We run repair and test benches for vacuum gear, and our partner workshops keep asking for one thing: a compact turbomolecular pump that stands in its own fixture, ready to use. The repairer sets a test dome or gauge on top, pumps down, reads pressure and vibration, then vents by hand without tools, gently enough to spare the blades. We'd sell about 300 a year, mid-priced: good workshop equipment, but not a showpiece.

The pump's own inlet has to be a standard ISO-K100 flange and its outlet KF25. Our domes have a 54 mm mouth and four M5 screws on a 70 mm square. The benches have a diaphragm pump that only gets down to 4 mbar, and a controller giving three-phase power at 48 V, 150 W and up to 1,000 Hz; it reads one Hall sensor and one thermistor. I want at least 140 l/s of nitrogen at the bare flange, a final pressure below 5 x 10⁻⁷ mbar and full speed within four minutes. It only sees air and inert gas, but no oil may reach the dome. People drop screws and chips into inlets, so allow for that.

The whole thing must fit a space 200 mm square and 280 mm high, and weigh under 10 kg so one person can lift it. Rooms run from 5 to 40 °C, with no cooling water or fan. The foot is held by ordinary toe clamps on a steel bench. Benches get knocked while the pump is running, and it should survive that. If the rotor ever seizes at full speed, the pump mustn't tear loose from its foot. Whatever wears out must be replaceable without taking the bladed end apart.

---

**Four millibar behind the blades**

The backing pump settles the layout. From 4 mbar down to 5 x 10⁻⁷ mbar I need a compression of 8 x 10⁶. At 4 mbar the mean free path of air is about 0.017 mm, far less than any gap I can run between blades, so a purely bladed pump loses its grip there. More rows wouldn't cure that. I put a drag stage under the blades: a spinning sleeve pulls gas down helical grooves outside it and up a second set inside it. Folding the path saves height.

The controller stops at 1,000 Hz. A two-pole motor then turns at 60,000 rpm; a four-pole one would reach only 30,000. The ISO-K100 opening suggests a rotor of 100 mm, which gives π x 0.1 x 1,000 = 314 m/s at the tips. Four poles would halve that, and compression falls steeply with tip speed.

I use seven rotor rows and six stator rows. The top two rotor rows lean at 40° for pumping speed, the next two at 30°, and the last three at 20° for compression. The inlet annulus between 48 and 100 mm is 60 cm², through which 700 l/s of nitrogen could arrive; catching a little under a third gives about 200 l/s at the blades.

The rotor is one piece of 7075 aluminium, turned and then milled on five axes. Separate discs on a shaft would be easier to mill, but every joint could shift and upset the balance. The longest blades have a constant section from 24 to 50 mm radius, so their roots bear 2,810 x 6,283² x (0.050² - 0.024²)/2 = 107 MPa, against about 500 at yield. The sleeve, 74 outside and 70 inside, bears about 2,810 x 226² = 144 MPa as a free ring. That stretches its radius by 0.07 mm, and heat may add as much again. I therefore leave 0.35 outside it, which falls to about 0.21. The inner gap can start at 0.25 because it opens.

**Holding the top without oil**

A ball bearing at each end is the simple choice, but the upper one would sit in the high vacuum with its oil, next to the dome. A fully magnetic suspension needs position sensors and drive channels that this controller lacks. So one oiled hybrid ball bearing, a 608, carries the bottom on the backing side, and repelling samarium-cobalt rings centre the top without contact. Offsetting the rings by 0.3 mm also pushes the rotor down; together with its weight, that preloads the ball bearing by an estimated 55 N cold.

Magnets are soft: I estimate 70 N/mm. A 10 g knock on a 0.9 kg rotor is about 90 N, enough to close the 0.5 mm gap between the rings. A dry touchdown bearing, with ceramic balls and 0.125 mm radial clearance, catches the shaft first. It sits in a post on a three-armed spider above the rotor. Screwed straight into the spider, the 19 mm post could come out only with the housing off. So a turned 6061 carrier, held by four M3 screws, closes a 19.5 mm hole in the spider's hub, and the post lifts out through it with its magnets and that bearing.

The lower bearing floats in rubber rings. Three felts hold 4 ml of oil, and tongues on the top one wipe a conical nut that spins the oil up into the bearing. A gutter and two drains lead it back.

The shaft is stainless 420, shrunk into the hub with 0.065 mm of interference. A groove in the hub's underside frees a 30 mm boss from the spinning rim, so the lower end of the seat keeps its grip.

**Stators round a one-piece rotor**

Whole stator discs can't pass the blades, so each is two halves that slide in from the side. They are stamped from 0.5 mm 5052 sheet, with all 18 vanes of a half bent up in one stroke. Three grades serve six discs, so each die makes 1,200 halves a year. Turned 6061 rings space the discs and nest in each other, and a wave spring presses the stack with 200 N. Axial gaps to the blades come to between 0.70 and 0.77 mm.

Base, housing and drag stators are turned 6061, with ports and flats milled. Turning from solid suits 300 a year, and the bearing and motor seats can be cut in line. The housing wall is 9 mm, and 3 at the neck, where 1 bar gives only 0.1 x 57/3 = 2 MPa. Static O-rings, except the inlet's, are 2 mm cord in 1.5 mm grooves, a 25% squeeze. The claw groove under the inlet flange is ball-milled, which leaves 1.25 mm corners, so the claws have narrow toes that lie on its flat floor.

**A seized rotor**

At speed the rotor stores about 0.5 x 0.9 x (0.0225 x 6,283)² = 9 kJ, taking a gyration radius of 22.5 mm. Its angular momentum is 2.9 N m s; stopped in 1.5 ms, that is nearly 2,000 N m. Screw friction between housing and base isn't something I'd trust with that, so four 5 mm hardened dowels cross the joint at 58.5 mm radius. Each takes 8.5 kN over 10 mm of aluminium, or 171 MPa on average, against about 276 at yield. Four M8 foot screws at 46 mm radius take 10.9 kN each, about 300 MPa on the thread's stress area, against roughly 420 in shear for class 70 stainless.

**The fixture**

Both plates are milled 6061, 160 mm square. The lower one has raised edges for the toe clamps and a 73 mm hole, through which the bottom cover, felts and bearing come out. The upper plate swallows most of the inlet flange, which saves height, and reduces it to the dome's 54 mm mouth. Four hardened steel claws pull it down. I limit their M10 bolts to 20 N m: about 10 kN in the bolt puts 4.3 kN on a 14 x 2 mm toe, already 153 MPa on the aluminium groove.

A laser-cut screen with 2 mm openings guards the blades. A hand-turned plug vents through a 0.4 mm hole: 0.126 mm² passes about 20 mbar l/s, so a litre takes the better part of a minute. The air runs round a gallery and enters under the last blades.

Bearings, magnets, motor, hermetic socket, seals, springs and screws are bought.

**Order of assembly**

Dowels and motor stator go into the base, then socket and outlet stub. Shaft, outer magnets and their keeper are cooled in liquid nitrogen and dropped into the rotor at 120 °C; the motor magnet is bonded on. The group is balanced with its own bearing, shim and nut, which then come off. The drag stators go into the base and the rotor is lowered in, followed from below by shim, holder, bearing and nut. Stator halves and spacers are stacked upward, then spider, spring and housing. The post is screwed in through the inlet, and the magnet offset is set with a depth gauge and locked. Screen, oiled felts, cover, plug with its cap, and plates finish it.

**Against the request**

The model that follows still lacks the changes asked for below, among them the finer screen and the stops on the bench. All hold up its release.

- Space: met. 160 mm wide, 165 deep over the outlet stub and 248.5 high over the bolt heads, within 200 square and 280 high.
- Mass: estimated at 7.9 kg, under 10; to be weighed.
- Flange, outlet and dome connections: met, with a 130 mm ISO-K100 flange, a 40 mm KF25 flange, and a 54 mm mouth with four M5 threads on a 70 mm square.
- Speed: about 160 l/s estimated above the screen; to be tested. The dome's 54 mm mouth passes only some 270 l/s itself, so the dome sees at most about 100.
- Final pressure on 4 mbar backing: to be tested. Estimated compression is 3 x 10⁸.
- Full speed in four minutes on 48 V and 150 W: a little over two estimated; to be tested.
- Controller: met. The motor runs on three phases at 1,000 Hz, with one Hall sensor and one thermistor.
- Reading vibration: open. The plates have M8 threads in front but no sensor; the buyer must say what theirs needs.
- No oil at the dome: the only oil is on the backing side; to be tested, also at standstill.
- Dropped parts: missed for fine chips. The screen stops whatever can't pass a 2 mm opening, but finer chips get through. Its openings must shrink as far as the 20 l/s in hand allows, which has to be tested.
- Venting by hand: no tool needed; knob torque and flow to be tested. The plug can still be turned right out, which opens a 2 mm hole with 25 times the area, so it needs a stop.
- 5 to 40 °C without fan or water: about 25 W over 0.14 m² suggests a 20 K rise; to be tested. In a 40 °C room that puts the steel vent knob at 60 °C, too hot to grip bare, so a turned POM cap, 26 mm across, covers it.
- Knocks: to be tested. The touchdown bearing is for brief touches. A sustained full-speed whirl would load it with about 2.2 kN and bend its post. Either the post must be strengthened, or damping shown to prevent such a whirl.
- Seizure: housing and foot joints hold on paper only if the load is shared evenly. Their holes have play, so uneven shares and tilting dowels must be worked out. Burst containment and the grip of the toe clamps are to be tested, and the pump must never run unclamped. The clamps hold by friction alone, and 2,000 N m is 25 kN at the plate's edge, 80 mm out, so the hold on the bench is missed. Steel stops bolted to the bench must keep the lower plate from turning; their size has to be worked out, and the buyer must say whether the benches may be drilled.
- Wear parts: met, except for the ball bearing. The felts come out from below with the blades undisturbed. The ball bearing comes out there too, but weight and magnets then press the rotor 0.7 mm down onto the stator vanes, so it needs a support that isn't in the model yet. The rotor may then also need balancing in its lower plane, and without a way in it would have to come out. So a 4.2 mm hole runs up through the base, closed by an M5 set screw with thread sealant under the bottom cover. Through it a long key reaches the balance screws on their 56 mm circle, between the 48 mm motor column and the 61 mm bore of the inner drag stator. The touchdown bearing, which wears with every hard knock, lifts out through the inlet with its post; the offset is then set anew.
- Mid price: not costed. The five-axis rotor is the piece to watch.

One more doubt: the rubber dampers put a critical speed somewhere between 500 and 900 Hz by estimate. The upper end is close to the 1,000 Hz running speed, so run-up vibration is the first thing to measure. If the two lie too close, softer rings must part them.

design.py (build123d, millimetres) builds the pieces and their assembly, and ends with product, the parts list, where each made piece names the folder of its shop programs. Its other words: bodies: what moves as one, the first standing still; joins: how the copies of a body hold; joints: a tree, each at 0 in the pose drawn; after: joints that move first; stops: copies that meet at the end of a range; order: each copy with the way it comes from, and how far; show: about six seconds of the product at work; comes_out: pulls right out; along: threaded on before the wire is fixed; in_place: wound, tied or threaded where it sits; yearly: how many are made in a year; spec: the ratings, loads, sizes and flows of such a product; harnesses: wires and cables with their ends, holds and runs, cut to length; fills: oil, gas, sand, potting or vacuum in a vessel, not drawn; tolerances: datums, sizes and fits that matter, by piece. Part 1 of 2:

FILE: design.py
"""Compound turbomolecular pump, ISO-K100 inlet and KF25 outlet, between the two plates of a repair fixture."""
from math import cos, radians, sin, tan

from build123d import *


def steps(z, *lands):
    """Lathe profile [(diameter, z), ...] from z upward; each land is (diameter, z at which it ends)."""
    starts = [z] + [end for _, end in lands]
    return [p for start, (d, end) in zip(starts, lands) for p in ((d, start), (d, end))]


CLEAR = {3: 3.4, 4: 4.5, 8: 9, 10: 11}  # clearance holes
PITCH = {3: 0.5, 4: 0.7, 5: 0.8, 6: 1, 8: 1.25, 10: 1.5}
CORD, GLAND, GLAND_W = 2, 1.5, 2.65  # static O-rings, squeezed by a quarter

# Inlet: ISO-K100 flange and centring ring
ISO_D, ISO_T, ISO_RECESS, ISO_DEEP = 130, 12, 102, 4.5
ISO_GROOVE_D, ISO_GROOVE_W, ISO_GROOVE_DEEP = 120, 5, 2
ISO_GROOVE_R = 1.25  # a ball mill rounds the claw groove's corners
RING_LIP, RING_BORE, RING_H, RING_WEB, RING_D, RING_CORD = 101.7, 99, 8, 3.9, 107.3, 5.3
OUTER_RING = (130, 121)

# Fixture plates
PLATE, CLIP = 160, 28
PLATE_OUTLINE = [(-PLATE / 2, -PLATE / 2), (PLATE / 2, -PLATE / 2), (PLATE / 2, PLATE / 2 - CLIP),
                 (PLATE / 2 - CLIP, PLATE / 2), (CLIP - PLATE / 2, PLATE / 2), (-PLATE / 2, PLATE / 2 - CLIP)]
LOWER_T, FLOOR_T, CHANNEL_W = 30, 15, 114
UPPER_T, PORT_D, PORT_CHAMFER = 34, 54, 0.5
NEST_D, NEST_DEEP, LIP_GROOVE_IN = 131, 15, 84  # the flange lies in the plate's underside
BOLT_SQUARE, DOME_SQUARE, EDGE_SPAN = 104, 70, 108
DOME_TAP, EDGE_TAP = (5, 8), (8, 14)  # thread and depth
FOOT_PCD, FOOT_TAP, FOOT_CBORE = 92, (8, 16), (14, 9)  # they shear at 2,800 N m
SERVICE_D = 73  # cover, felts and bearing come out through the lower plate
WASHER_T, LOCK_T, BOLT_L = 2, 2.2, 50
CLAW_R = BOLT_SQUARE / 2 / cos(radians(45))
CLAW_W, CLAW_H, CLAW_IN, CLAW_OUT = 20, 12, -14.7, 12.5
CLAW_BODY, CLAW_TOE, CLAW_TOE_W, CLAW_HEEL = 10.5, 2, 14, 4.5
HEEL_SLOT, HEEL_DEEP = 5, 4  # slots under the plate keep the claws from turning with their bolts
HEEL_R, CLAW_HEEL_H = CLAW_R + CLAW_OUT - CLAW_HEEL / 2, CLAW_H + HEEL_DEEP
CLAW_TOE_H = CLAW_H + NEST_DEEP - RING_WEB - ISO_T + ISO_GROOVE_DEEP

# Base, from its underside
BODY_D, BASE_H, COLLAR_Z = 126, 102, 94
FLATS = {0: 57, 45: 54, 90: 55, 180: 57, 225: 54, 270: 55}  # direction: distance from the axis
FLUTES, FLUTE_W, FLUTE_DEEP = (-21, 2, 10, 18), 4, 3  # upright cooling grooves in the left flat
STACK_BORE, SPIGOT_H, SPIGOT_SEAL_Z = 108, 7, 105.5
CASE_PCD, CASE_TAP, KEYWAYS, KEYWAY_W = 117, (4, 10), (135, 315), 12  # housing screws and room for their key
DOWEL_D, DOWEL_L, DOWEL_HOLE, DOWEL_DEEP = 5, 20, 5.2, 12  # four dowels bear 2,700 N m of a rotor crash
DOWEL_SEAT = DOWEL_D - 0.02  # reamed undersize in the base
DOWEL_ANGLES = [way + turn for way in KEYWAYS for turn in (-13, 13)]
JACK_ANGLE = 53  # two housing screws, moved to threads in the collar, push the housing off its seal
COVER_RECESS, COVER_Z, SUMP_D, SUMP_Z, SEAT_D, SEAT_Z = 72, 10, 50, 27, 32, 35
LEAD_ROOM, MOTOR_D, MOTOR_Z, COLUMN_D, COLUMN_Z = 36, 40, 57, 48, 91
WELL_D, WELL_Z, OUTLET_D, OUTLET_Z, OUTLET_DEEP = 90, 53, 22, 55, 24  # gas collects round the motor column
SOCKET_Z, SOCKET_HOLE, SOCKET_DEEP, SOCKET_SQUARE = 39, 22, 31, 26  # the pocket holds the leads' slack
LEAD_HOLE, LEAD_Z = 10, 44
COVER_PCD, HOLDER_PCD, STUB_PCD, M3_TAP, M4_TAP = 61, 41, 49, (3, 7), (4, 9)
ACCESS, ACCESS_D, ACCESS_TAP = [(0, 29)], 4.2, (5, 9)  # seen from below; a long key sets the rotor's lower balance screws through it
BASE_TOP = BASE_H + SPIGOT_H
BASE_OUT = steps(0, (BODY_D, BASE_H), (STACK_BORE - 0.04, BASE_TOP))
BASE_IN = ([(COVER_RECESS, 0), (COVER_RECESS, COVER_Z), (SUMP_D + 1.4, COVER_Z)]
           + steps(COVER_Z + 1.5, (SUMP_D, SUMP_Z), (SEAT_D, SEAT_Z), (LEAD_ROOM, MOTOR_Z), (MOTOR_D + 0.06, COLUMN_Z), (WELL_D, BASE_TOP)))

# Housing, from its joint with the base
HOUSING_H, SHOULDER_Z, NECK_Z, NECK_D = 98, 67.5, 70, 114
BANDS, BASE_BAND, BAND_R, BAND_DEEP, SEAM = (28, 31.7), 98, 1, 0.8, 1
VENT_Z, VENT_SPOT, VENT_FACE = 14, 21, 62
VENT_D, VENT_PITCH, VENT_SEAL = 9.73, 0.907, 9  # G1/8
STACK_TOP, THROAT_D, SNAP_WIRE = 85, 96, 1.5
SCREEN_Z, SCREEN_SEAT = HOUSING_H - ISO_DEEP, ISO_RECESS  # the screen lies on the floor of the flange's recess
SCREEN_T, MESH_AF, MESH_WEB, SCREEN_RIM = 0.5, 2, 0.5, 3
SCREEN_D, SNAP_ARC, EAR_R, EAR_L = SCREEN_SEAT - 0.4, 335, 4, 4  # pliers close the snap ring by its ears
HOUSING_OUT = [(BODY_D - 2 * SEAM, 0), (BODY_D, SEAM), (BODY_D, SHOULDER_Z)] + steps(NECK_Z, (NECK_D, HOUSING_H - ISO_T), (ISO_D, HOUSING_H))
HOUSING_IN = [(STACK_BORE + 1.6, 0)] + steps(2, (STACK_BORE, STACK_TOP), (THROAT_D, SCREEN_Z), (ISO_RECESS, HOUSING_H))

# Heights over the floor
Z_BASE = FLOOR_T
Z_HOUSING = Z_BASE + BASE_H
Z_INLET = Z_HOUSING + HOUSING_H
Z_UPPER = Z_INLET + RING_WEB - NEST_DEEP
Z_TOP = Z_UPPER + UPPER_T
Z_ROTOR, Z_STACK = 122, 134  # undersides of the rotor hub and of the lowest stator disc

# Bladed stages, two of each grade, from the outlet end up
TIP_D, BLADE_T, BLADE_LAND, AXIAL_GAP, LAST_ROW_H, INLET_ROW_H = 100, 0.8, 0.4, 0.75, 3, 7.5
SHEET, VANES, VANE_TIP, SPOKE, SLIT, SPLIT, BEND_R, BEND_K = 0.5, 36, 47.5, 1, 0.5, 0.1, 0.5, 0.38
VANE_STEP = radians(360 / VANES)
RIM_R, HUB_RIM, TAB_R, TAB_W, TABS = 50.5, 3, 52.8, 12, 10
SPACER_ID, SPACER_OD = 101.5, STACK_BORE - 0.1
CUFF_D, CUFF_H = 106, 2  # each spacer's cuff shuts in the stator halves and nests on the step of the ring below
STEP_D, STEP_H = CUFF_D - 0.05, 1.8
FINE = dict(pitch=7.5, root=37, vane=20, blade=20, blades=32)
MEDIUM = dict(pitch=9.5, root=31, vane=27, blade=30, blades=28)
COARSE = dict(pitch=12, root=24, vane=35, blade=40, blades=20)
STAGES = [FINE, FINE, MEDIUM, MEDIUM, COARSE, COARSE]
Z_DISCS = [Z_STACK + sum(s["pitch"] for s in STAGES[:i]) for i in range(len(STAGES))]
SKIRT = 1.5  # the spider's rim reaches down to the top spacer
Z_SPIDER = Z_DISCS[-1] + COARSE["pitch"] + SKIRT
HUB_NECK = HUB_RIM + 1  # the hub steps in by this much at each stator's inner rim


def vane_width(x):
    """Width of a stator vane in the flat, this far out along its spoke."""
    return x * tan(VANE_STEP) - SPOKE - SLIT


def bend_length(stage):
    return radians(stage["vane"]) * (BEND_R + BEND_K * SHEET)


def spacer_profiles(stage):
    """Outside and inside of a spacer, from the face that clamps the disc below."""
    height = stage["pitch"] - SHEET
    return steps(-CUFF_H, (SPACER_OD, height - STEP_H), (STEP_D, height)), steps(-CUFF_H, (CUFF_D, 0), (SPACER_ID, height))


def stator_room(stage):
    """Faces of the rotor rows below and above a stator disc, from its underside."""
    lean = radians(stage["vane"])
    top = SHEET + BEND_R * (1 - cos(lean)) + (vane_width(VANE_TIP) - bend_length(stage)) * sin(lean)
    return -AXIAL_GAP, round(top + AXIAL_GAP, 1)


# Rotor, from its hub's underside; 314 m/s at the tips at 60,000 rpm
ROTOR_GAPS = [(2 * (s["root"] - HUB_NECK), *(z - Z_ROTOR + face for face in stator_room(s))) for s, z in zip(STAGES, Z_DISCS)]  # diameter, from, to
ROWS_Z, ROTOR_H = ROTOR_GAPS[0][1] - LAST_ROW_H, ROTOR_GAPS[-1][2] + INLET_ROW_H
ROWS = list(zip([FINE] + STAGES, [ROWS_Z] + [g[2] for g in ROTOR_GAPS], [g[1] for g in ROTOR_GAPS] + [ROTOR_H]))
SLEEVE_OD, SLEEVE_ID, SLEEVE_L = 2 * FINE["root"], 70, 37  # the drag sleeve is one with the hub
SLEEVE_ROOT, SLEEVE_TAPER, HUB_BORE, HUB_SEAT_L = 64, 8, 22, 47.5
BOSS_D, MOAT_D, MOAT_DEEP = 30, 47, 10  # a groove frees the seat's lower end from the spinning hub, so that it always grips
MAGNETS, MAGNET_H, OUTER_MAGNET, INNER_MAGNET = 4, 3, (28, 20), (19, 10)  # like poles of neighbouring rings face each other
MAGNET_OFFSET = 0.3  # with the rotor's weight, it loads the lower bearing with 55 N cold, 40 N at 80 C and 25 N at 120 C
# Shrink fits: cold from liquid nitrogen, the pieces drop into the rotor at 120 C with 0.02 of play or more
SHRINK = 0.065  # joining gains 0.09; full speed at 80 C takes 0.016 at the boss and 0.043 at the seat's top
MAGNET_SHRINK = 0.09  # joining gains 0.115; full speed at 80 C takes 0.054
KEEPER_BORE, KEEPER_H = 21, 3  # shrunk in with the outer magnets, it shuts their bore
MAGNET_STACK, MAGNET_BORE = MAGNETS * MAGNET_H, OUTER_MAGNET[0] - MAGNET_SHRINK
MAGNET_Z = ROTOR_H - KEEPER_H - MAGNET_STACK
BALANCE_PCDS, BALANCE_HOLES, BALANCE_TAP, SCREW_VENT = (38, 56), 8, (3, 4), 0.8  # upper and lower plane
ROTOR_OUT = steps(-SLEEVE_L, (SLEEVE_OD, ROWS_Z), (TIP_D, ROTOR_H))
SLEEVE_IN = steps(-SLEEVE_L, (SLEEVE_ID, -SLEEVE_TAPER)) + [(SLEEVE_ROOT, 0)]
ROTOR_IN = [(HUB_BORE + 0.8, 0)] + steps(1, (HUB_BORE, MAGNET_Z), (MAGNET_BORE, ROTOR_H - 0.6)) + [(MAGNET_BORE + 0.6, ROTOR_H)]

# Drag stators, from their seat on the base: gas runs down outside the sleeve and up inside it, against 11 mbar at most
DRAG_GAP, DRAG_STARTS, DRAG_LEAD, DRAG_W, DRAG_DEEP = 0.35, 6, 48, 6, 2
DRAG_BORE, DRAG_LOW, DRAG_HIGH, DRAG_TOP = SLEEVE_OD + 2 * DRAG_GAP, -44, 3.5, Z_STACK - Z_BASE - BASE_TOP
INNER_GAP, INNER_STARTS, INNER_W, INNER_DEEP = 0.25, 8, 4.15, 1.2  # at speed the sleeve grows 0.07 away from this gap
INNER_D, INNER_BORE, INNER_LOW, INNER_TOP = SLEEVE_ID - 2 * INNER_GAP, 61, -38, -11
DRAG_SEAT, DRAG_SHRINK, DRAG_END = 82, 0.08, -48  # the inner stator's flange is shrunk into the outer one's end
BLEED_Z, BLEED_D, BLEED_GROOVE = 5, 2, (105, 3)  # leads the vent's air round to the far side and in under the last blades
DRAG_OUT = steps(DRAG_END, (WELL_D - 3, -10)) + steps(-8, (WELL_D - 0.04, 0), (STACK_BORE - 0.4, DRAG_TOP - STEP_H), (STEP_D, DRAG_TOP))
DRAG_IN = steps(DRAG_END, (DRAG_SEAT, DRAG_LOW), (DRAG_BORE, DRAG_HIGH), (SPACER_ID, DRAG_TOP))
INNER_OUT = steps(DRAG_END, (DRAG_SEAT + DRAG_SHRINK, DRAG_LOW), (INNER_D - 2 * INNER_DEEP - 0.4, INNER_LOW), (INNER_D, INNER_TOP))
INNER_IN = steps(DRAG_END, (INNER_BORE, INNER_TOP))

# Upper bearing: repelling magnet rings on the spider's post, with a dry safety bearing
SPIDER_T, SPRING_SEAT, SPIDER_HUB, ARM_W, WINDOW_R, PILOT_D, PILOT_DEEP = 7.5, 6.5, 32, 5, 4.5, 9, 3.5
POST_PASS, CARRIER_H, CARRIER_T, CARRIER_BOSS, CARRIER_PCD = 19.5, 12, 2.5, 19, 25.6  # the post lifts out through the hub with its carrier
POST_THREAD, POST_PITCH, POST_FLANGE, POST_FLANGE_T, POST_L, SLOT = 8, 0.75, 19, 6, 32, 1.5
CLAMP_THREAD, CLAMP_NUT, LOCK_NUT, RELIEF_W, PILOT_TOP = 10, (14, 3), (13, 4), 1.5, 18.5  # nuts: across flats, thick
SAFETY, SAFETY_GAP = (8, 16, 4), 0.125
Z_POST = Z_ROTOR + MAGNET_Z + MAGNET_OFFSET
WAVE_OD, WAVE_ID, WAVE_T, WAVES = 107, 99, 0.6, 6
WAVE_H = Z_HOUSING + STACK_TOP - Z_SPIDER - SPRING_SEAT
SPIDER_LOW = SHEET - SKIRT - CUFF_H  # no disc lies in the spider's cuff
SPIDER_OUT = steps(SPIDER_LOW, (STACK_BORE - 0.04, SPRING_SEAT), (WAVE_ID - 0.6, SPIDER_T))
SPIDER_IN = steps(SPIDER_LOW, (CUFF_D, -SKIRT), (SPACER_ID, 0), (POST_PASS, SPIDER_T))
CARRIER_OUT = steps(0, (POST_PASS - 0.02, SPIDER_T), (SPIDER_HUB, SPIDER_T + CARRIER_T), (CARRIER_BOSS, CARRIER_H))
CARRIER_IN = steps(0, (PILOT_D, PILOT_DEEP), (POST_THREAD, CARRIER_H))
POST_LANDS = [(POST_FLANGE, 0), (INNER_MAGNET[1] - 0.02, MAGNET_STACK - RELIEF_W), (CLAMP_THREAD - 1.2, MAGNET_STACK),
              (CLAMP_THREAD, MAGNET_STACK + CLAMP_NUT[1]), (PILOT_D - 0.03, PILOT_TOP), (POST_THREAD - 1.2, PILOT_TOP + RELIEF_W), (POST_THREAD, POST_L - 0.6)]
POST_OUT = steps(-POST_FLANGE_T, *POST_LANDS) + [(POST_THREAD - 1.2, POST_L)]
POST_IN = steps(-POST_FLANGE_T, (SAFETY[1] + 0.03, SAFETY[2] - POST_FLANGE_T), (12, -1.5), (0, POST_L))

# Lower bearing 608 in its damper rings, from the holder's underside
BEARING, INNER_RING_D, SHIM_T, SHIM_BORE = (8, 22, 7), 12.5, 1, 8.1
DAMPER, DAMPER_ROOM, DAMPER_W, END_DAMPER, DAMPER_ZS = 1.5, 1.2, 2, 19, (3, 6.4)
HOLDER_D, HOLDER_T, HOLDER_H, RETAINER_T, LIP_D = 49, 4, 15, 2.5, 16
GUARD_D, GUARD_H = 19, 35.5  # a tube up into the motor keeps the leads off the shaft
GUTTER_D, GUTTER_Z, GUTTER_W = 20, 12.5, 2  # catches the oil that leaves the bearing
DRAIN_D, DRAIN_PCD, CROSS_D, CROSS_Z = 2, 28.2, 2.5, 12  # two drains lead it back to the felts, and let the sump breathe
HOLDER_OUT = steps(0, (HOLDER_D, HOLDER_T), (SEAT_D - 0.03, HOLDER_H - 0.8)) + [(SEAT_D - 1, HOLDER_H)] + steps(HOLDER_H, (GUARD_D, GUARD_H))
HOLDER_IN = steps(0, (BEARING[1] + 0.3, BEARING[2] + 2 * DAMPER_ROOM), (LIP_D, GUARD_H))
Z_HOLDER = Z_BASE + SUMP_Z - HOLDER_T
Z_BEARING = Z_HOLDER + DAMPER_ROOM

# Motor and shaft, from the bearing's underside
MOTOR_L, MOTOR_BORE, MOTOR_MAGNET_D, MOTOR_MAGNET_L, MOTOR_SEAT = 32, 21.5, 20, 26, 12
SHAFT_D, SHAFT_COLLAR, SHAFT_THREAD, SHAFT_END, NUT_PILOT = 16, (26, 3), 6, -12, 3
KEY_AF, KEY_DEEP = 2.5, 3  # a hexagon key holds the shaft while the oil nut is turned
JOURNAL_D, HUB_SEAT_TOP = SAFETY[0] - 2 * SAFETY_GAP, Z_ROTOR + HUB_SEAT_L - Z_BEARING
Z_MOTOR_MAGNET = Z_BASE + MOTOR_Z + (MOTOR_L - MOTOR_MAGNET_L) / 2
SHAFT_LANDS = [(SHAFT_THREAD, -NUT_PILOT - 2), (SHAFT_THREAD - 1.5, -NUT_PILOT), (BEARING[0], BEARING[2] + SHIM_T),
               (MOTOR_SEAT - 0.025, Z_MOTOR_MAGNET + MOTOR_MAGNET_L - Z_BEARING), (SHAFT_D, Z_ROTOR - SHAFT_COLLAR[1] - Z_BEARING),
               (SHAFT_COLLAR[0], Z_ROTOR - Z_BEARING), (HUB_BORE + SHRINK, HUB_SEAT_TOP - 1)]
SHAFT_TIP = [(HUB_BORE - 0.6, HUB_SEAT_TOP), (JOURNAL_D + 2, HUB_SEAT_TOP)] + steps(HUB_SEAT_TOP + 1, (JOURNAL_D, Z_POST - 2.5 - Z_BEARING))
SHAFT_OUT = [(SHAFT_THREAD - 1.4, SHAFT_END)] + steps(SHAFT_END + 0.7, *SHAFT_LANDS) + SHAFT_TIP

# Oil nut, felts and cover
NUT_L, NUT_AF, NUT_HEX_L = 13, 8, 3  # right-hand thread, tightened to 2.5 N m: run-up and the wicks' drag tighten it
NUT_OUT = steps(0, (9.4, NUT_HEX_L)) + [(12, NUT_L)]
NUT_IN = steps(0, (SHAFT_THREAD, NUT_L - NUT_PILOT - 0.5), (BEARING[0] + 0.01, NUT_L))  # it centres on the bearing's seat
FELT_D, FELT_BORE, FELT_T, FELTS = 30, 15, 4, 3
WICK_D, WICK_W, WICKS = 10, 4, 3  # tongues that wipe the nut; oil drains back between them
Z_FELT = Z_HOLDER - RETAINER_T - FELTS * FELT_T
COVER_T, COVER_SEAL_Z, COVER_H = 5, 3.8, 10
COVER_OUT = steps(-COVER_T, (COVER_RECESS - 2, 0), (SUMP_D - 0.06, 6.7), (FELT_D + 4, COVER_H))
COVER_IN = steps(-COVER_T, (0, Z_FELT - Z_BASE - COVER_Z), (FELT_D, COVER_H))

# Outlet: KF25 flange
KF_D, KF_RIM, KF_RECESS, KF_DEEP, KF_TUBE, KF_TAPER = 40, 3, 26.2, 2.5, 28, 15
STUB_L, STUB_FLANGE, STUB_SQUARE, STUB_T, STUB_NOSE, STUB_BORE = 30, 58, 42.5, 5, 3, 19
STUB_OUT = (steps(-STUB_NOSE, (OUTLET_D - 0.2, 0), (STUB_FLANGE, STUB_T), (KF_TUBE, STUB_L - KF_RIM - (KF_D - KF_TUBE) / 2 * tan(radians(KF_TAPER))))
            + steps(STUB_L - KF_RIM, (KF_D, STUB_L)))
STUB_IN = steps(-STUB_NOSE, (STUB_BORE, STUB_L - KF_DEEP), (KF_RECESS, STUB_L))

# Vent plug, from its shoulder
KNOB_D, KNOB_L, PLUG_NECK, PLUG_NECK_L, KNOB_CHAMFER = 21, 14, 18, 4, 0.8
PLUG_L, PLUG_RELIEF, PLUG_BORE = 7.5, (8.4, 2), 5
AIRWAY_D, AIRWAY_Z = 0.4, -1  # once the seal lifts, it meters the air to 20 mbar l/s
PLUG_OUT = ([(VENT_D - 1.4, -PLUG_L)]
            + steps(0.7 - PLUG_L, (VENT_D, -PLUG_RELIEF[1]), (PLUG_RELIEF[0], 0), (PLUG_NECK, PLUG_NECK_L), (KNOB_D, KNOB_L - KNOB_CHAMFER))
            + [(KNOB_D - 2 * KNOB_CHAMFER, KNOB_L)])
CAP_D, CAP_T = 26, 2  # a plastic cap keeps fingers off the hot knob
CAP_OUT = steps(PLUG_NECK_L, (CAP_D, KNOB_L + CAP_T - KNOB_CHAMFER)) + [(CAP_D - 2 * KNOB_CHAMFER, KNOB_L + CAP_T)]
CAP_IN = steps(PLUG_NECK_L, (KNOB_D + 0.1, KNOB_L), (0, KNOB_L + CAP_T))

LABEL_W, LABEL_X, LABEL_T, LABEL_R = 45, 2.5, 0.5, 1.5
RATING_H, RATING_Z, WARNING_H, WARNING_Z = 47, 54, 17, 90
SOCKET_FLANGE, SOCKET_T, SOCKET_TAIL, SOCKET_PINS, PIN_CIRCLE = 33, 2.5, 5, 8, 8
UP = (Align.CENTER, Align.CENTER, Align.MIN)
DOWN = (Align.CENTER, Align.CENTER, Align.MAX)


def section(outside, inside=None):
    """Half section between two lathe profiles."""
    inside = inside or [(0, outside[0][1]), (0, outside[-1][1])]
    with BuildSketch(Plane.XZ) as half:
        Polygon(*[(d / 2, z) for d, z in outside + inside[::-1]], align=None)
    return half.sketch


def side(angle, r, z):
    """Plane that looks outward at this direction, radius and height; its y is up."""
    c, s = cos(radians(angle)), sin(radians(angle))
    return Plane((r * c, r * s, z), x_dir=(-s, c, 0), z_dir=(c, s, 0))


def under(z):
    """Plane that looks down at this height."""
    return Plane((0, 0, z), x_dir=(1, 0, 0), z_dir=(0, 0, -1))


def circle(pcd, n=4, start=45):
    return [(pcd / 2 * cos(radians(start + 360 * i / n)), pcd / 2 * sin(radians(start + 360 * i / n))) for i in range(n)]


def on_circle(pcd, angles):
    return [circle(pcd, 1, angle)[0] for angle in angles]


def square(span):
    return [(x * span / 2, y * span / 2) for x, y in ((1, 1), (-1, 1), (-1, -1), (1, -1))]


def drilled(thread, depth):
    """Depth of the hole for a blind thread."""
    return depth + 3 * PITCH[thread]


def tapped(plane, points, thread, depth):
    with Locations(plane), Locations(*points):
        Cylinder(thread / 2, drilled(thread, depth), align=DOWN, mode=Mode.SUBTRACT)


def bore(plane, d, depth, points=((0, 0),)):
    with Locations(plane), Locations(*points):
        Cylinder(d / 2, depth, align=DOWN, mode=Mode.SUBTRACT)


def groove(d0, d1, z, width):
    """Square groove between two diameters, centred on z."""
    revolve(section(steps(z - width / 2, (d1, z + width / 2)), steps(z - width / 2, (d0, z + width / 2))), Axis.Z, mode=Mode.SUBTRACT)


def band(z):
    with Locations((0, 0, z)):
        Torus(BODY_D / 2 + BAND_R - BAND_DEEP, BAND_R, mode=Mode.SUBTRACT)


def seal_seat(seal):
    """Counterbore for an O-ring of this bore."""
    return seal + 5.5


EDGE_HOLES = [(-EDGE_SPAN / 2, 0), (EDGE_SPAN / 2, 0)]
DOWELS, CASE_JACKS = on_circle(CASE_PCD, DOWEL_ANGLES), circle(CASE_PCD, 2, JACK_ANGLE)
BALANCE_PLANES = list(zip((Plane.XY.offset(ROTOR_H), under(0)), BALANCE_PCDS))
COVER_JACKS, DRAINS = circle(COVER_PCD, 2, 0), circle(DRAIN_PCD, 2, 90)
OUTLET, SOCKET, VENT = side(90, FLATS[90], OUTLET_Z), side(0, FLATS[0], SOCKET_Z), side(270, VENT_FACE, VENT_Z)


def make_lower_plate():
    with BuildPart() as plate:
        with BuildSketch():
            Polygon(*PLATE_OUTLINE, align=None)
        extrude(amount=LOWER_T)
        with Locations((0, 0, FLOOR_T)):
            Box(PLATE, CHANNEL_W, LOWER_T, align=UP, mode=Mode.SUBTRACT)
        with Locations(under(0)), Locations(*circle(FOOT_PCD)):
            CounterBoreHole(CLEAR[8] / 2, FOOT_CBORE[0] / 2, FOOT_CBORE[1])
        bore(under(0), SERVICE_D, FLOOR_T)
        tapped(side(270, PLATE / 2, LOWER_T / 2), EDGE_HOLES, *EDGE_TAP)
    return plate.part


def make_upper_plate():
    with BuildPart() as plate:
        with BuildSketch():
            Polygon(*PLATE_OUTLINE, align=None)
            Circle(PORT_D / 2, mode=Mode.SUBTRACT)
        extrude(amount=UPPER_T)
        chamfer(plate.edges().filter_by(GeomType.CIRCLE).sort_by(Axis.Z)[-1], PORT_CHAMFER)
        bore(under(0), NEST_D, NEST_DEEP)
        groove(LIP_GROOVE_IN, ISO_RECESS, NEST_DEEP + ISO_DEEP / 2, ISO_DEEP)  # takes the ISO100 centring ring
        bore(under(0), CLEAR[10], UPPER_T, square(BOLT_SQUARE))
        with BuildSketch():
            with PolarLocations(HEEL_R, 4, 45):
                SlotCenterToCenter(CLAW_W, HEEL_SLOT, rotation=90)
        extrude(amount=HEEL_DEEP, mode=Mode.SUBTRACT)
        tapped(Plane.XY.offset(UPPER_T), square(DOME_SQUARE), *DOME_TAP)
        tapped(side(270, PLATE / 2, UPPER_T / 2), EDGE_HOLES, *EDGE_TAP)
    return plate.part


def make_claw():
    with BuildPart() as claw:
        with BuildSketch(Plane.XZ):  # the toe hooks into the ISO-K groove, the heel bears in the plate's slot
            Polygon((CLAW_IN, 0), (CLAW_OUT, 0), (CLAW_OUT, CLAW_HEEL_H), (CLAW_OUT - CLAW_HEEL, CLAW_HEEL_H), (CLAW_OUT - CLAW_HEEL, CLAW_BODY),
                    (CLAW_IN + CLAW_TOE, CLAW_BODY), (CLAW_IN + CLAW_TOE, CLAW_TOE_H), (CLAW_IN, CLAW_TOE_H), align=None)
        extrude(amount=CLAW_W / 2, both=True)
        with Locations(*[(CLAW_IN, hand * CLAW_W / 2, CLAW_BODY) for hand in (1, -1)]):
            Box(3 * CLAW_TOE, CLAW_W - CLAW_TOE_W, CLAW_H, align=UP, mode=Mode.SUBTRACT)
        bore(under(0), 10, CLAW_H)  # M10
    return claw.part


def make_base():
    with BuildPart() as base:
        revolve(section(BASE_OUT, BASE_IN), Axis.Z)
        groove(STACK_BORE - 2 * GLAND, STACK_BORE, SPIGOT_SEAL_Z, GLAND_W)
        groove(COLUMN_D, WELL_D, (WELL_Z + COLUMN_Z) / 2, COLUMN_Z - WELL_Z)
        band(BASE_BAND)
        with BuildSketch(*[side(angle, r, COLLAR_Z / 2) for angle, r in FLATS.items()]):
            Rectangle(BODY_D, COLLAR_Z)
        extrude(amount=BODY_D / 8, mode=Mode.SUBTRACT)
        with BuildSketch(*[side(angle, FLATS[45], COLLAR_Z / 2) for angle in KEYWAYS]):  # ways for two housing screws
            Rectangle(KEYWAY_W, COLLAR_Z)
        extrude(amount=BODY_D / 8, mode=Mode.SUBTRACT)
        with BuildSketch(side(180, FLATS[180], 0)):
            with Locations(*[(x, 0) for x in FLUTES]):
                SlotOverall(2 * COLLAR_Z - 1, FLUTE_W, rotation=90)
        extrude(amount=-FLUTE_DEEP, mode=Mode.SUBTRACT)
        bore(under(COLLAR_Z), CLEAR[4], BASE_H - COLLAR_Z, circle(CASE_PCD))
        bore(Plane.XY.offset(BASE_H), CASE_TAP[0], BASE_H - COLLAR_Z, CASE_JACKS)
        bore(Plane.XY.offset(BASE_H), DOWEL_SEAT, DOWEL_DEEP, DOWELS)
        tapped(under(0), circle(FOOT_PCD), *FOOT_TAP)
        tapped(under(COVER_Z), circle(COVER_PCD), *M4_TAP)
        tapped(under(SUMP_Z), circle(HOLDER_PCD), *M3_TAP)
        bore(under(COVER_Z), ACCESS_D, WELL_Z - COVER_Z, ACCESS)
        tapped(under(COVER_Z), ACCESS, *ACCESS_TAP)
        bore(OUTLET, OUTLET_D, OUTLET_DEEP)
        bore(OUTLET, seal_seat(OUTLET_D), GLAND)
        tapped(OUTLET, circle(STUB_PCD), *M4_TAP)
        bore(SOCKET, SOCKET_HOLE, SOCKET_DEEP)
        bore(side(0, FLATS[0], LEAD_Z), LEAD_HOLE, FLATS[0] - SEAT_D / 2)
        bore(SOCKET, seal_seat(SOCKET_HOLE), GLAND)
        tapped(SOCKET, square(SOCKET_SQUARE), *M3_TAP)
    return base.part


def make_housing():
    with BuildPart() as housing:
        revolve(section(HOUSING_OUT, HOUSING_IN), Axis.Z)
        with BuildSketch(Plane.XZ):
            with Locations((ISO_GROOVE_D / 2, HOUSING_H - ISO_T)):
                RectangleRounded(ISO_GROOVE_W, 2 * ISO_GROOVE_DEEP, ISO_GROOVE_R)
        revolve(axis=Axis.Z, mode=Mode.SUBTRACT)
        groove(SCREEN_SEAT, SCREEN_SEAT + SNAP_WIRE, SCREEN_Z + SCREEN_T + SNAP_WIRE / 2, SNAP_WIRE)
        for z in BANDS:
            band(z)
        bore(VENT.offset(2), VENT_SPOT, 2)
        bore(VENT, seal_seat(VENT_SEAL), GLAND)
        bore(VENT, VENT_D, VENT_FACE - STACK_BORE / 2 + 1)
        tapped(under(0), circle(CASE_PCD), *CASE_TAP)
        bore(Plane.XY.offset(DOWEL_DEEP), DOWEL_HOLE, DOWEL_DEEP, DOWELS)
    return housing.part


def blade(stage, low, high):
    """One rotor blade along x; its upper edge leads when the rotor turns clockwise seen from the inlet."""
    lean = radians(stage["blade"])
    run, half = (high - low) / 2 / tan(lean), BLADE_T / 2 / sin(lean)
    with BuildPart() as one:
        with BuildSketch(Plane.YZ.offset(stage["root"] - 1)):
            Polygon((run - half, low), (run + half, low), (half - run, high), (-half - run, high), align=None)
            Rectangle(2 * (run + half - BLADE_LAND / tan(lean)), 3 * ROTOR_H, mode=Mode.INTERSECT)
        extrude(amount=TIP_D / 2)
        Cylinder(TIP_D / 2, 3 * ROTOR_H, rotation=(0, 0, 180), mode=Mode.INTERSECT)
    return one.part


def make_rotor():
    blades = [blade(*row) for row in ROWS]
    hub = [(2 * s["root"], high) for s, _, high in ROWS] + [(d, high) for d, _, high in ROTOR_GAPS]
    with BuildPart() as rotor:
        revolve(section(steps(-SLEEVE_L, *sorted(hub, key=lambda land: land[1])), SLEEVE_IN + ROTOR_IN), Axis.Z)
        groove(BOSS_D, MOAT_D, MOAT_DEEP / 2, MOAT_DEEP)
        for (stage, _, _), one in zip(ROWS, blades):
            with PolarLocations(0, stage["blades"]):
                add(one)
        for plane, pcd in BALANCE_PLANES:
            tapped(plane, circle(pcd, BALANCE_HOLES), *BALANCE_TAP)
    return rotor.part


def stator_outline(stage):
    """Half a stator disc with its clamping tabs."""
    with BuildSketch() as outline:
        Circle(RIM_R)
        with PolarLocations(RIM_R, TABS, 180 / TABS):
            Rectangle(TAB_W, TAB_W)
        Circle(TAB_R, mode=Mode.INTERSECT)
        Circle(stage["root"] - HUB_RIM, mode=Mode.SUBTRACT)
        split(bisect_by=Plane.XZ.offset(-SPLIT / 2), keep=Keep.BOTTOM)
    return outline.sketch


def stator_frame(stage):
    """What stays flat of it: two rims, the spokes and the tabs."""
    inner, outer = stage["root"] - SLIT, VANE_TIP + SLIT
    with BuildSketch() as frame:
        add(stator_outline(stage))
        with PolarLocations(0, VANES // 2, 0, 180):
            Polygon((inner, SPOKE), (outer, SPOKE), (outer, outer * tan(VANE_STEP)), (inner, inner * tan(VANE_STEP)), align=None, mode=Mode.SUBTRACT)
    return frame.sketch


def vane(stage):
    """One vane, bent up from the spoke that lies along x."""
    root, bend = stage["root"], bend_length(stage)
    hinge = Axis((0, SPOKE, SHEET + BEND_R), (1, 0, 0))
    with BuildSketch() as leaf:
        Polygon((root, SPOKE), (VANE_TIP, SPOKE), *[(x, SPOKE + vane_width(x) - bend) for x in (VANE_TIP, root)], align=None)
    with BuildPart() as one:
        with BuildSketch(Plane.XZ.offset(-SPOKE)):
            with Locations((root, 0)):
                Rectangle(VANE_TIP - root, SHEET, align=Align.MIN)
        revolve(axis=hinge, revolution_arc=stage["vane"])
        extrude(leaf.sketch.rotate(hinge, stage["vane"]), amount=SHEET)
    return one.part


def stator_half(stage):
    frame, one = stator_frame(stage), vane(stage)
    with BuildPart() as half:
        extrude(frame, amount=SHEET)
        with PolarLocations(0, VANES // 2, 0, 180):
            add(one)
    return half.part


def make_fine_stator():
    return stator_half(FINE)


def make_medium_stator():
    return stator_half(MEDIUM)


def make_coarse_stator():
    return stator_half(COARSE)


def make_ring(outside, inside, height):
    with BuildPart() as ring:
        Cylinder(outside / 2, height, align=UP)
        Hole(inside / 2)
    return ring.part


def spacer_ring(stage):
    with BuildPart() as ring:
        revolve(section(*spacer_profiles(stage)), Axis.Z)
    return ring.part


def make_fine_spacer():
    return spacer_ring(FINE)


def make_medium_spacer():
    return spacer_ring(MEDIUM)


def make_coarse_spacer():
    return spacer_ring(COARSE)


def make_magnet_keeper():
    return make_ring(OUTER_MAGNET[0], KEEPER_BORE, KEEPER_H)


def drag_channel(d, depth, width, low, high, lefthand=False):
    """One helical groove in the face of diameter d; it runs out at both ends."""
    with BuildPart() as channel:
        with BuildLine():
            Helix(DRAG_LEAD, high - low + width + 1, d / 2, center=(0, 0, low - (width + 1) / 2), lefthand=lefthand)
        with BuildSketch(Plane.XZ):
            with Locations((d / 2, low - (width + 1) / 2)):
                Rectangle(2 * depth, width)
        sweep(is_frenet=True)
    return channel.part


def make_drag_stator():
    channel = drag_channel(DRAG_BORE, DRAG_DEEP, DRAG_W, DRAG_LOW, DRAG_HIGH)
    with BuildPart() as stator:
        revolve(section(DRAG_OUT, DRAG_IN), Axis.Z)
        groove(BLEED_GROOVE[0], STACK_BORE, BLEED_Z, BLEED_GROOVE[1])
        bore(side(90, STACK_BORE / 2, BLEED_Z), BLEED_D, 5)
        with PolarLocations(0, DRAG_STARTS):
            add(channel, mode=Mode.SUBTRACT)
    return stator.part


def make_inner_drag_stator():
    channel = drag_channel(INNER_D, INNER_DEEP, INNER_W, INNER_LOW, INNER_TOP, lefthand=True)
    with BuildPart() as stator:
        revolve(section(INNER_OUT, INNER_IN), Axis.Z)
        with PolarLocations(0, INNER_STARTS):
            add(channel, mode=Mode.SUBTRACT)
    return stator.part


def spider_windows():
    with BuildSketch() as windows:
        Circle(THROAT_D / 2)
        Circle(SPIDER_HUB / 2 + 1, mode=Mode.SUBTRACT)
        with PolarLocations(THROAT_D / 2, 3):
            Rectangle(THROAT_D, ARM_W, mode=Mode.SUBTRACT)
        fillet(windows.vertices(), WINDOW_R)
    return windows.sketch


def make_spider():
    with BuildPart() as spider:
        revolve(section(SPIDER_OUT, SPIDER_IN), Axis.Z)
        extrude(spider_windows(), amount=SPIDER_T, mode=Mode.SUBTRACT)
        bore(Plane.XY.offset(SPIDER_T), M3_TAP[0], SPIDER_T, circle(CARRIER_PCD))
    return spider.part


def make_post_carrier():
    with BuildPart() as carrier:
        revolve(section(CARRIER_OUT, CARRIER_IN), Axis.Z)
        bore(Plane.XY.offset(SPIDER_T + CARRIER_T), CLEAR[3], CARRIER_T, circle(CARRIER_PCD))
    return carrier.part


def make_magnet_post():
    with BuildPart() as post:
        revolve(section(POST_OUT, POST_IN), Axis.Z)
        with Locations((0, 0, POST_L)):  # a screwdriver sets the magnets' offset
            Box(POST_FLANGE, SLOT, SLOT, align=DOWN, mode=Mode.SUBTRACT)
    return post.part


def make_shaft():
    with BuildPart() as shaft:
        revolve(section(SHAFT_OUT), Axis.Z)
        bore(under(SHAFT_END), KEY_AF - 0.1, KEY_DEEP + 1.5)
        with BuildSketch(Plane.XY.offset(SHAFT_END)):
            RegularPolygon(KEY_AF / 2, 6, major_radius=False)
        extrude(amount=KEY_DEEP, mode=Mode.SUBTRACT)
    return shaft.part


def make_shim():
    return make_ring(MOTOR_SEAT, SHIM_BORE, SHIM_T)


def make_bearing_holder():
    with BuildPart() as holder:
        revolve(section(HOLDER_OUT, HOLDER_IN), Axis.Z)
        for z in DAMPER_ZS:
            groove(BEARING[1], BEARING[1] + 2 * DAMPER_ROOM, z, DAMPER_W)
        groove(LIP_D, GUTTER_D, GUTTER_Z, GUTTER_W)
        bore(side(90, SEAT_D / 2, CROSS_Z), CROSS_D, SEAT_D)
        bore(under(0), DRAIN_D, CROSS_Z, DRAINS)
        bore(under(0), CLEAR[3], HOLDER_T, circle(HOLDER_PCD))
    return holder.part


def make_bearing_retainer():
    with BuildPart() as retainer:
        Cylinder(HOLDER_D / 2, RETAINER_T, align=UP)
        Hole(LIP_D / 2)
        bore(under(0), CLEAR[3], RETAINER_T, circle(HOLDER_PCD) + DRAINS)
    return retainer.part


def make_oil_nut():
    with BuildPart() as nut:
        revolve(section(NUT_OUT, NUT_IN), Axis.Z)  # oil climbs the cone into the bearing
        with BuildSketch():
            Circle(NUT_AF)
            RegularPolygon(NUT_AF / 2, 6, major_radius=False, mode=Mode.SUBTRACT)
        extrude(amount=NUT_HEX_L, mode=Mode.SUBTRACT)
    return nut.part


def make_oil_felt():
    with BuildPart() as felt:
        with BuildSketch():
            Circle(FELT_D / 2)
            Circle(FELT_BORE / 2, mode=Mode.SUBTRACT)
            with PolarLocations(FELT_BORE / 2, WICKS):
                Rectangle(FELT_BORE - WICK_D, WICK_W)
        extrude(amount=FELT_T)
    return felt.part


def make_bottom_cover():
    with BuildPart() as cover:
        revolve(section(COVER_OUT, COVER_IN), Axis.Z)
        groove(SUMP_D - 2 * GLAND, SUMP_D, COVER_SEAL_Z, GLAND_W)
        bore(Plane.XY, CLEAR[4], COVER_T, circle(COVER_PCD))
        bore(Plane.XY, M4_TAP[0], COVER_T, COVER_JACKS)  # two of its screws, moved to these threads, push the cover out
    return cover.part


def make_outlet_stub():
    with BuildPart() as stub:
        revolve(section(STUB_OUT, STUB_IN), Axis.Z)
        Box(STUB_SQUARE, STUB_SQUARE, 3 * STUB_L, mode=Mode.INTERSECT)
        bore(under(0), CLEAR[4], STUB_T, circle(STUB_PCD))
    return stub.part


def make_vent_plug():
    with BuildPart() as plug:
        revolve(section(PLUG_OUT), Axis.Z)
        bore(under(-PLUG_L), PLUG_BORE, PLUG_L)
        bore(side(0, PLUG_RELIEF[0] / 2, AIRWAY_Z), AIRWAY_D, PLUG_RELIEF[0] / 2)
    return plug.part


def make_knob_cap():
    with BuildPart() as cap:
        revolve(section(CAP_OUT, CAP_IN), Axis.Z)
    return cap.part


def mesh_holes():
    """Middles of the screen's hexagonal openings, row by row."""
    pitch, reach = MESH_AF + MESH_WEB, (SCREEN_SEAT - MESH_AF) / 2 - SCREEN_RIM
    n = int(reach / pitch / sin(radians(60))) + 1
    grid = [((i + j % 2 / 2) * pitch, j * pitch * sin(radians(60))) for j in range(-n, n + 1) for i in range(-n, n + 1)]
    return [(x, y) for x, y in grid if x * x + y * y < reach * reach]


def make_screen():
    corners = circle(MESH_AF / cos(radians(30)), 6, 30)
    openings = [Wire.make_polygon([(x + u, y + v) for u, v in corners]) for x, y in mesh_holes()]
    with BuildPart() as screen:
        extrude(Face(Wire.make_circle(SCREEN_D / 2), openings), amount=SCREEN_T, clean=False)
    return screen.part


def make_snap_ring():
    with BuildPart() as ring:
        with BuildLine():
            hoop = CenterArc((0, 0), SCREEN_SEAT / 2, 0, SNAP_ARC)
            for end, way in ((0, -1), (1, 1)):
                bend = JernArc(hoop @ end, way * (hoop % end), EAR_R, way * 90)
                ear = Line(bend @ 1, bend @ 1 + EAR_L * (bend % 1))
        with BuildSketch(Plane(ear @ 1, z_dir=ear % 1)):
            Circle(SNAP_WIRE / 2)
        sweep()
    return ring.part


def label(height):
    with BuildPart() as plate:
        with BuildSketch():
            RectangleRounded(LABEL_W, height, LABEL_R)
        extrude(amount=LABEL_T)
    return plate.part


def make_rating_plate():
    return label(RATING_H)


def make_warning_plate():
    return label(WARNING_H)


# Bought parts
def make_o_ring(d, cord=CORD):
    with BuildPart() as ring:
        Torus((d + cord) / 2, cord / 2)
    return ring.part


def make_cap_screw(d, length, vented=False):
    head, key = {3: (5.5, 2.5), 4: (7, 3), 8: (13, 6)}[d]
    with BuildPart() as screw:
        Cylinder(d / 2, length, align=DOWN)
        Cylinder(head / 2, d, align=UP)
        with BuildSketch(Plane.XY.offset(d)):
            RegularPolygon(key / 2, 6, major_radius=False)
        extrude(amount=-0.55 * d, mode=Mode.SUBTRACT)
        if vented:
            Hole(SCREW_VENT / 2)
    return screw.part


def make_housing_screw():
    with BuildPart() as screw:
        with BuildSketch(Plane.XZ):
            with BuildLine():
                Polyline((1.55, 2.2), (0, 2.2), (0, -16), (2, -16), (2, 0), (3.8, 0), (3.8, 0.35))
                RadiusArc((1.55, 2.2), (3.8, 0.35), 4.5)
            make_face()
        revolve(axis=Axis.Z)
        with BuildSketch(Plane.XY.offset(2.2)):
            RegularPolygon(1.25, 6, major_radius=False)
        extrude(amount=-1.3, mode=Mode.SUBTRACT)
    return screw.part


def make_dowel():
    with BuildPart() as pin:
        Cylinder(DOWEL_D / 2, DOWEL_L, align=UP)
        chamfer(pin.edges().filter_by(GeomType.CIRCLE), 0.4)
    return pin.part


def make_balance_screw():
    with BuildPart() as screw:
        Cylinder(1.5, 3, align=DOWN)
        with BuildSketch():
            RegularPolygon(0.75, 6, major_radius=False)
        extrude(amount=-1.5, mode=Mode.SUBTRACT)
        Hole(SCREW_VENT / 2)
    return screw.part


def make_access_plug():
    with BuildPart() as screw:
        Cylinder(ACCESS_TAP[0] / 2, 8, align=DOWN)
        with BuildSketch():
            RegularPolygon(1.25, 6, major_radius=False)
        extrude(amount=-2.5, mode=Mode.SUBTRACT)
    return screw.part


def make_bolt():
    with BuildPart() as bolt:
        with BuildSketch():
            RegularPolygon(8, 6, major_radius=False)
        extrude(amount=6.4)
        revolve(section([(16, 0), (19, 0.9), (19, 5.5), (16, 6.4)]), Axis.Z, mode=Mode.INTERSECT)
        Cylinder(5, BOLT_L, align=DOWN)
    return bolt.part


def make_thin_nut(d, across, thick):
    with BuildPart() as nut:
        with BuildSketch():
            RegularPolygon(across / 2, 6, major_radius=False)
            Circle(d / 2, mode=Mode.SUBTRACT)
        extrude(amount=thick)
    return nut.part


def make_spring_washer():
    with BuildPart() as washer:
        Cylinder(9.05, LOCK_T, align=UP)
        Hole(5.1)
        with Locations(Location((9, 0, LOCK_T / 2), (30, 0, 0))):
            Box(9, 0.5, 4 * LOCK_T, mode=Mode.SUBTRACT)
    return washer.part


def make_centring_ring():
    with BuildPart() as ring:
        Cylinder(RING_LIP / 2, RING_H)
        Cylinder(RING_D / 2, RING_WEB)
        Hole(RING_BORE / 2)
    return ring.part


def make_stack_spring():
    rise = (WAVE_H - WAVE_T) / 2
    edges = [Edge.make_spline([(d / 2 * cos(radians(a)), d / 2 * sin(radians(a)), rise + rise * cos(radians(WAVES * a))) for a in range(0, 360, 5)], periodic=True)
             for d in (WAVE_ID, WAVE_OD)]
    with BuildPart() as spring:
        extrude(Face.make_surface_from_curves(*edges), amount=WAVE_T, dir=(0, 0, 1))
    return spring.part


def make_socket():
    with BuildPart() as socket:
        with BuildSketch():
            RectangleRounded(SOCKET_FLANGE, SOCKET_FLANGE, 3)
        extrude(amount=SOCKET_T)
        Cylinder(9, 13, align=UP)
        Cylinder(SOCKET_HOLE / 2 - 0.1, 2, align=DOWN)
        bore(Plane.XY.offset(13), 15, 9)
        bore(under(0), CLEAR[3], SOCKET_T, square(SOCKET_SQUARE))
        with Locations(*[(x, y, -SOCKET_TAIL) for x, y in circle(PIN_CIRCLE, SOCKET_PINS)]):
            Cylinder(0.5, SOCKET_TAIL + 11, align=UP)
    return socket.part


def at(z):
    return Location((0, 0, z))


def pattern(plane, points):
    return [plane.location * Location(p) for p in points]


def discs(stage):
    """Places of this grade's stator halves; the splits of neighbouring discs are staggered."""
    return [Location((0, 0, z), (0, 0, 90 * (i % 2) + turn)) for i, z in enumerate(Z_DISCS) if STAGES[i] is stage for turn in (0, 180)]


def spacers(stage):
    return [at(z + SHEET) for s, z in zip(STAGES, Z_DISCS) if s is stage]

if __name__ == "__main__":
    outlet, socket, vent = Plane(at(Z_BASE) * OUTLET.location), Plane(at(Z_BASE) * SOCKET.location), Plane(at(Z_HOUSING) * VENT.location)
    corners = [Rotation(0, 0, 45 + 90 * i) * Location((CLAW_R, 0, 0)) for i in range(4)]
    fine, medium, coarse = make_fine_stator(), make_medium_stator(), make_coarse_stator()
    claw, bolt, m4 = make_claw(), make_bolt(), make_cap_screw(4, 12)
    assembly = Compound(children=[
        at(0) * make_lower_plate(),  # Lower plate-1
        at(Z_BASE) * make_base(),  # Base-1
        at(Z_HOUSING) * make_housing(),  # Housing-1
        at(Z_UPPER) * make_upper_plate(),  # Upper plate-1
        *[at(Z_UPPER - CLAW_H) * p * claw for p in corners],  # Claw
        *[at(Z_TOP) * p * make_ring(20, 10.5, WASHER_T) for p in corners],  # Flat washer
        *[at(Z_TOP + WASHER_T) * p * make_spring_washer() for p in corners],  # Spring washer
        *[at(Z_TOP + WASHER_T + LOCK_T) * p * bolt for p in corners],  # Claw bolt
        at(Z_INLET + RING_WEB / 2) * make_centring_ring(),  # Centring ring-1
        at(Z_INLET + RING_WEB / 2) * make_o_ring(RING_D, RING_CORD),  # Inlet seal-1
        at(Z_INLET) * make_ring(*OUTER_RING, RING_WEB),  # Seal support ring-1
        at(Z_HOUSING + SCREEN_Z) * make_screen(),  # Screen-1
        at(Z_HOUSING + SCREEN_Z + SCREEN_T + SNAP_WIRE / 2) * make_snap_ring(),  # Snap ring-1
        at(Z_ROTOR) * make_rotor(),  # Rotor-1
        at(Z_BEARING) * make_shaft(),  # Shaft-1
        *[at(Z_ROTOR) * plane.location * Location((pcd / 2, 0)) * make_balance_screw() for plane, pcd in BALANCE_PLANES],  # Balance screw
        *[at(Z_ROTOR + MAGNET_Z + i * MAGNET_H) * make_ring(*OUTER_MAGNET, MAGNET_H) for i in range(MAGNETS)],  # Outer magnet
        at(Z_ROTOR + MAGNET_Z + MAGNET_STACK) * make_magnet_keeper(),  # Magnet keeper-1
        *[at(Z_POST + i * MAGNET_H) * make_ring(*INNER_MAGNET, MAGNET_H) for i in range(MAGNETS)],  # Inner magnet
        at(Z_POST + MAGNET_STACK) * make_thin_nut(CLAMP_THREAD, *CLAMP_NUT),  # Magnet nut-1
        at(Z_POST) * make_magnet_post(),  # Magnet post-1
        at(Z_POST - POST_FLANGE_T) * make_ring(SAFETY[1], SAFETY[0], SAFETY[2]),  # Safety bearing-1
        at(Z_SPIDER) * make_spider(),  # Spider-1
        at(Z_SPIDER) * make_post_carrier(),  # Post carrier-1
        *[p * make_cap_screw(3, 8) for p in pattern(Plane.XY.offset(Z_SPIDER + SPIDER_T + CARRIER_T), circle(CARRIER_PCD))],  # Carrier screw
        at(Z_SPIDER + CARRIER_H) * make_thin_nut(POST_THREAD, *LOCK_NUT),  # Lock nut-1
        at(Z_SPIDER + SPRING_SEAT) * make_stack_spring(),  # Stack spring-1
        *[p * fine for p in discs(FINE)],  # Fine stator
        *[p * medium for p in discs(MEDIUM)],  # Medium stator
        *[p * coarse for p in discs(COARSE)],  # Coarse stator
        *[p * make_fine_spacer() for p in spacers(FINE)],  # Fine spacer
        *[p * make_medium_spacer() for p in spacers(MEDIUM)],  # Medium spacer
        *[p * make_coarse_spacer() for p in spacers(COARSE)],  # Coarse spacer
        at(Z_BASE + BASE_TOP) * make_drag_stator(),  # Drag stator-1
        at(Z_BASE + BASE_TOP) * make_inner_drag_stator(),  # Inner drag stator-1
        at(Z_BASE + MOTOR_Z) * make_ring(MOTOR_D, MOTOR_BORE, MOTOR_L),  # Motor stator-1
        at(Z_MOTOR_MAGNET) * make_ring(MOTOR_MAGNET_D, MOTOR_SEAT, MOTOR_MAGNET_L),  # Motor rotor-1
        at(Z_HOLDER) * make_bearing_holder(),  # Bearing holder-1
        at(Z_HOLDER - RETAINER_T) * make_bearing_retainer(),  # Bearing retainer-1
        at(Z_BEARING) * make_ring(INNER_RING_D, BEARING[0], BEARING[2]),  # Bearing inner ring-1
        at(Z_BEARING) * make_ring(BEARING[1], INNER_RING_D + 0.6, BEARING[2]),  # Bearing outer ring-1
        *[at(Z_HOLDER + z) * make_o_ring(BEARING[1], DAMPER) for z in DAMPER_ZS],  # Radial damper
        *[at(Z_BEARING + z) * make_o_ring(END_DAMPER, DAMPER) for z in (BEARING[2] + DAMPER_ROOM / 2, -DAMPER_ROOM / 2)],  # Axial damper
        at(Z_BEARING + BEARING[2]) * make_shim(),  # Shim-1
        at(Z_BEARING - NUT_L) * make_oil_nut(),  # Oil nut-1
        *[at(Z_FELT + i * FELT_T) * make_oil_felt() for i in range(FELTS)],  # Oil felt
        at(Z_BASE + COVER_Z) * make_bottom_cover(),  # Bottom cover-1
        under(Z_BASE + COVER_Z).location * Location(ACCESS[0]) * make_access_plug(),  # Access plug-1
        outlet.location * make_outlet_stub(),  # Outlet stub-1
        socket.location * make_socket(),  # Socket-1
        vent.location * make_vent_plug(),  # Vent plug-1
        vent.location * make_knob_cap(),  # Knob cap-1
        side(270, FLATS[270], RATING_Z).location * Location((LABEL_X, 0)) * make_rating_plate(),  # Rating plate-1
        side(270, FLATS[270], WARNING_Z).location * Location((LABEL_X, 0)) * make_warning_plate(),  # Warning plate-1
        at(Z_BASE + SPIGOT_SEAL_Z) * make_o_ring(STACK_BORE - 2 * GLAND),  # Housing seal-1
        at(Z_BASE + COVER_Z + COVER_SEAL_Z) * make_o_ring(SUMP_D - 2 * GLAND),  # Cover seal-1
        outlet.offset(-GLAND / 2).location * make_o_ring(OUTLET_D),  # Outlet seal-1
        socket.offset(-GLAND / 2).location * make_o_ring(SOCKET_HOLE),  # Socket seal-1
        vent.offset(-GLAND / 2).location * make_o_ring(VENT_SEAL),  # Vent seal-1
        *[p * make_dowel() for p in pattern(Plane.XY.offset(Z_HOUSING - DOWEL_L / 2), DOWELS)],  # Dowel
        *[p * make_housing_screw() for p in pattern(under(Z_BASE + COLLAR_Z), circle(CASE_PCD))],  # Housing screw
        *[p * m4 for p in pattern(under(Z_BASE + COVER_Z - COVER_T), circle(COVER_PCD))],  # Cover screw
        *[p * m4 for p in pattern(outlet.offset(STUB_T), circle(STUB_PCD))],  # Stub screw
        *[p * make_cap_screw(3, 12, vented=True) for p in pattern(under(Z_HOLDER - RETAINER_T), circle(HOLDER_PCD))],  # Holder screw
        *[p * make_cap_screw(3, 8) for p in pattern(socket.offset(SOCKET_T), square(SOCKET_SQUARE))],  # Socket screw
        *[p * make_cap_screw(8, 20) for p in pattern(under(FOOT_CBORE[1]), circle(FOOT_PCD))],  # Foot screw
    ])


def copies(name, n=4):
    return [f"{name}-{i + 1}" for i in range(n)]
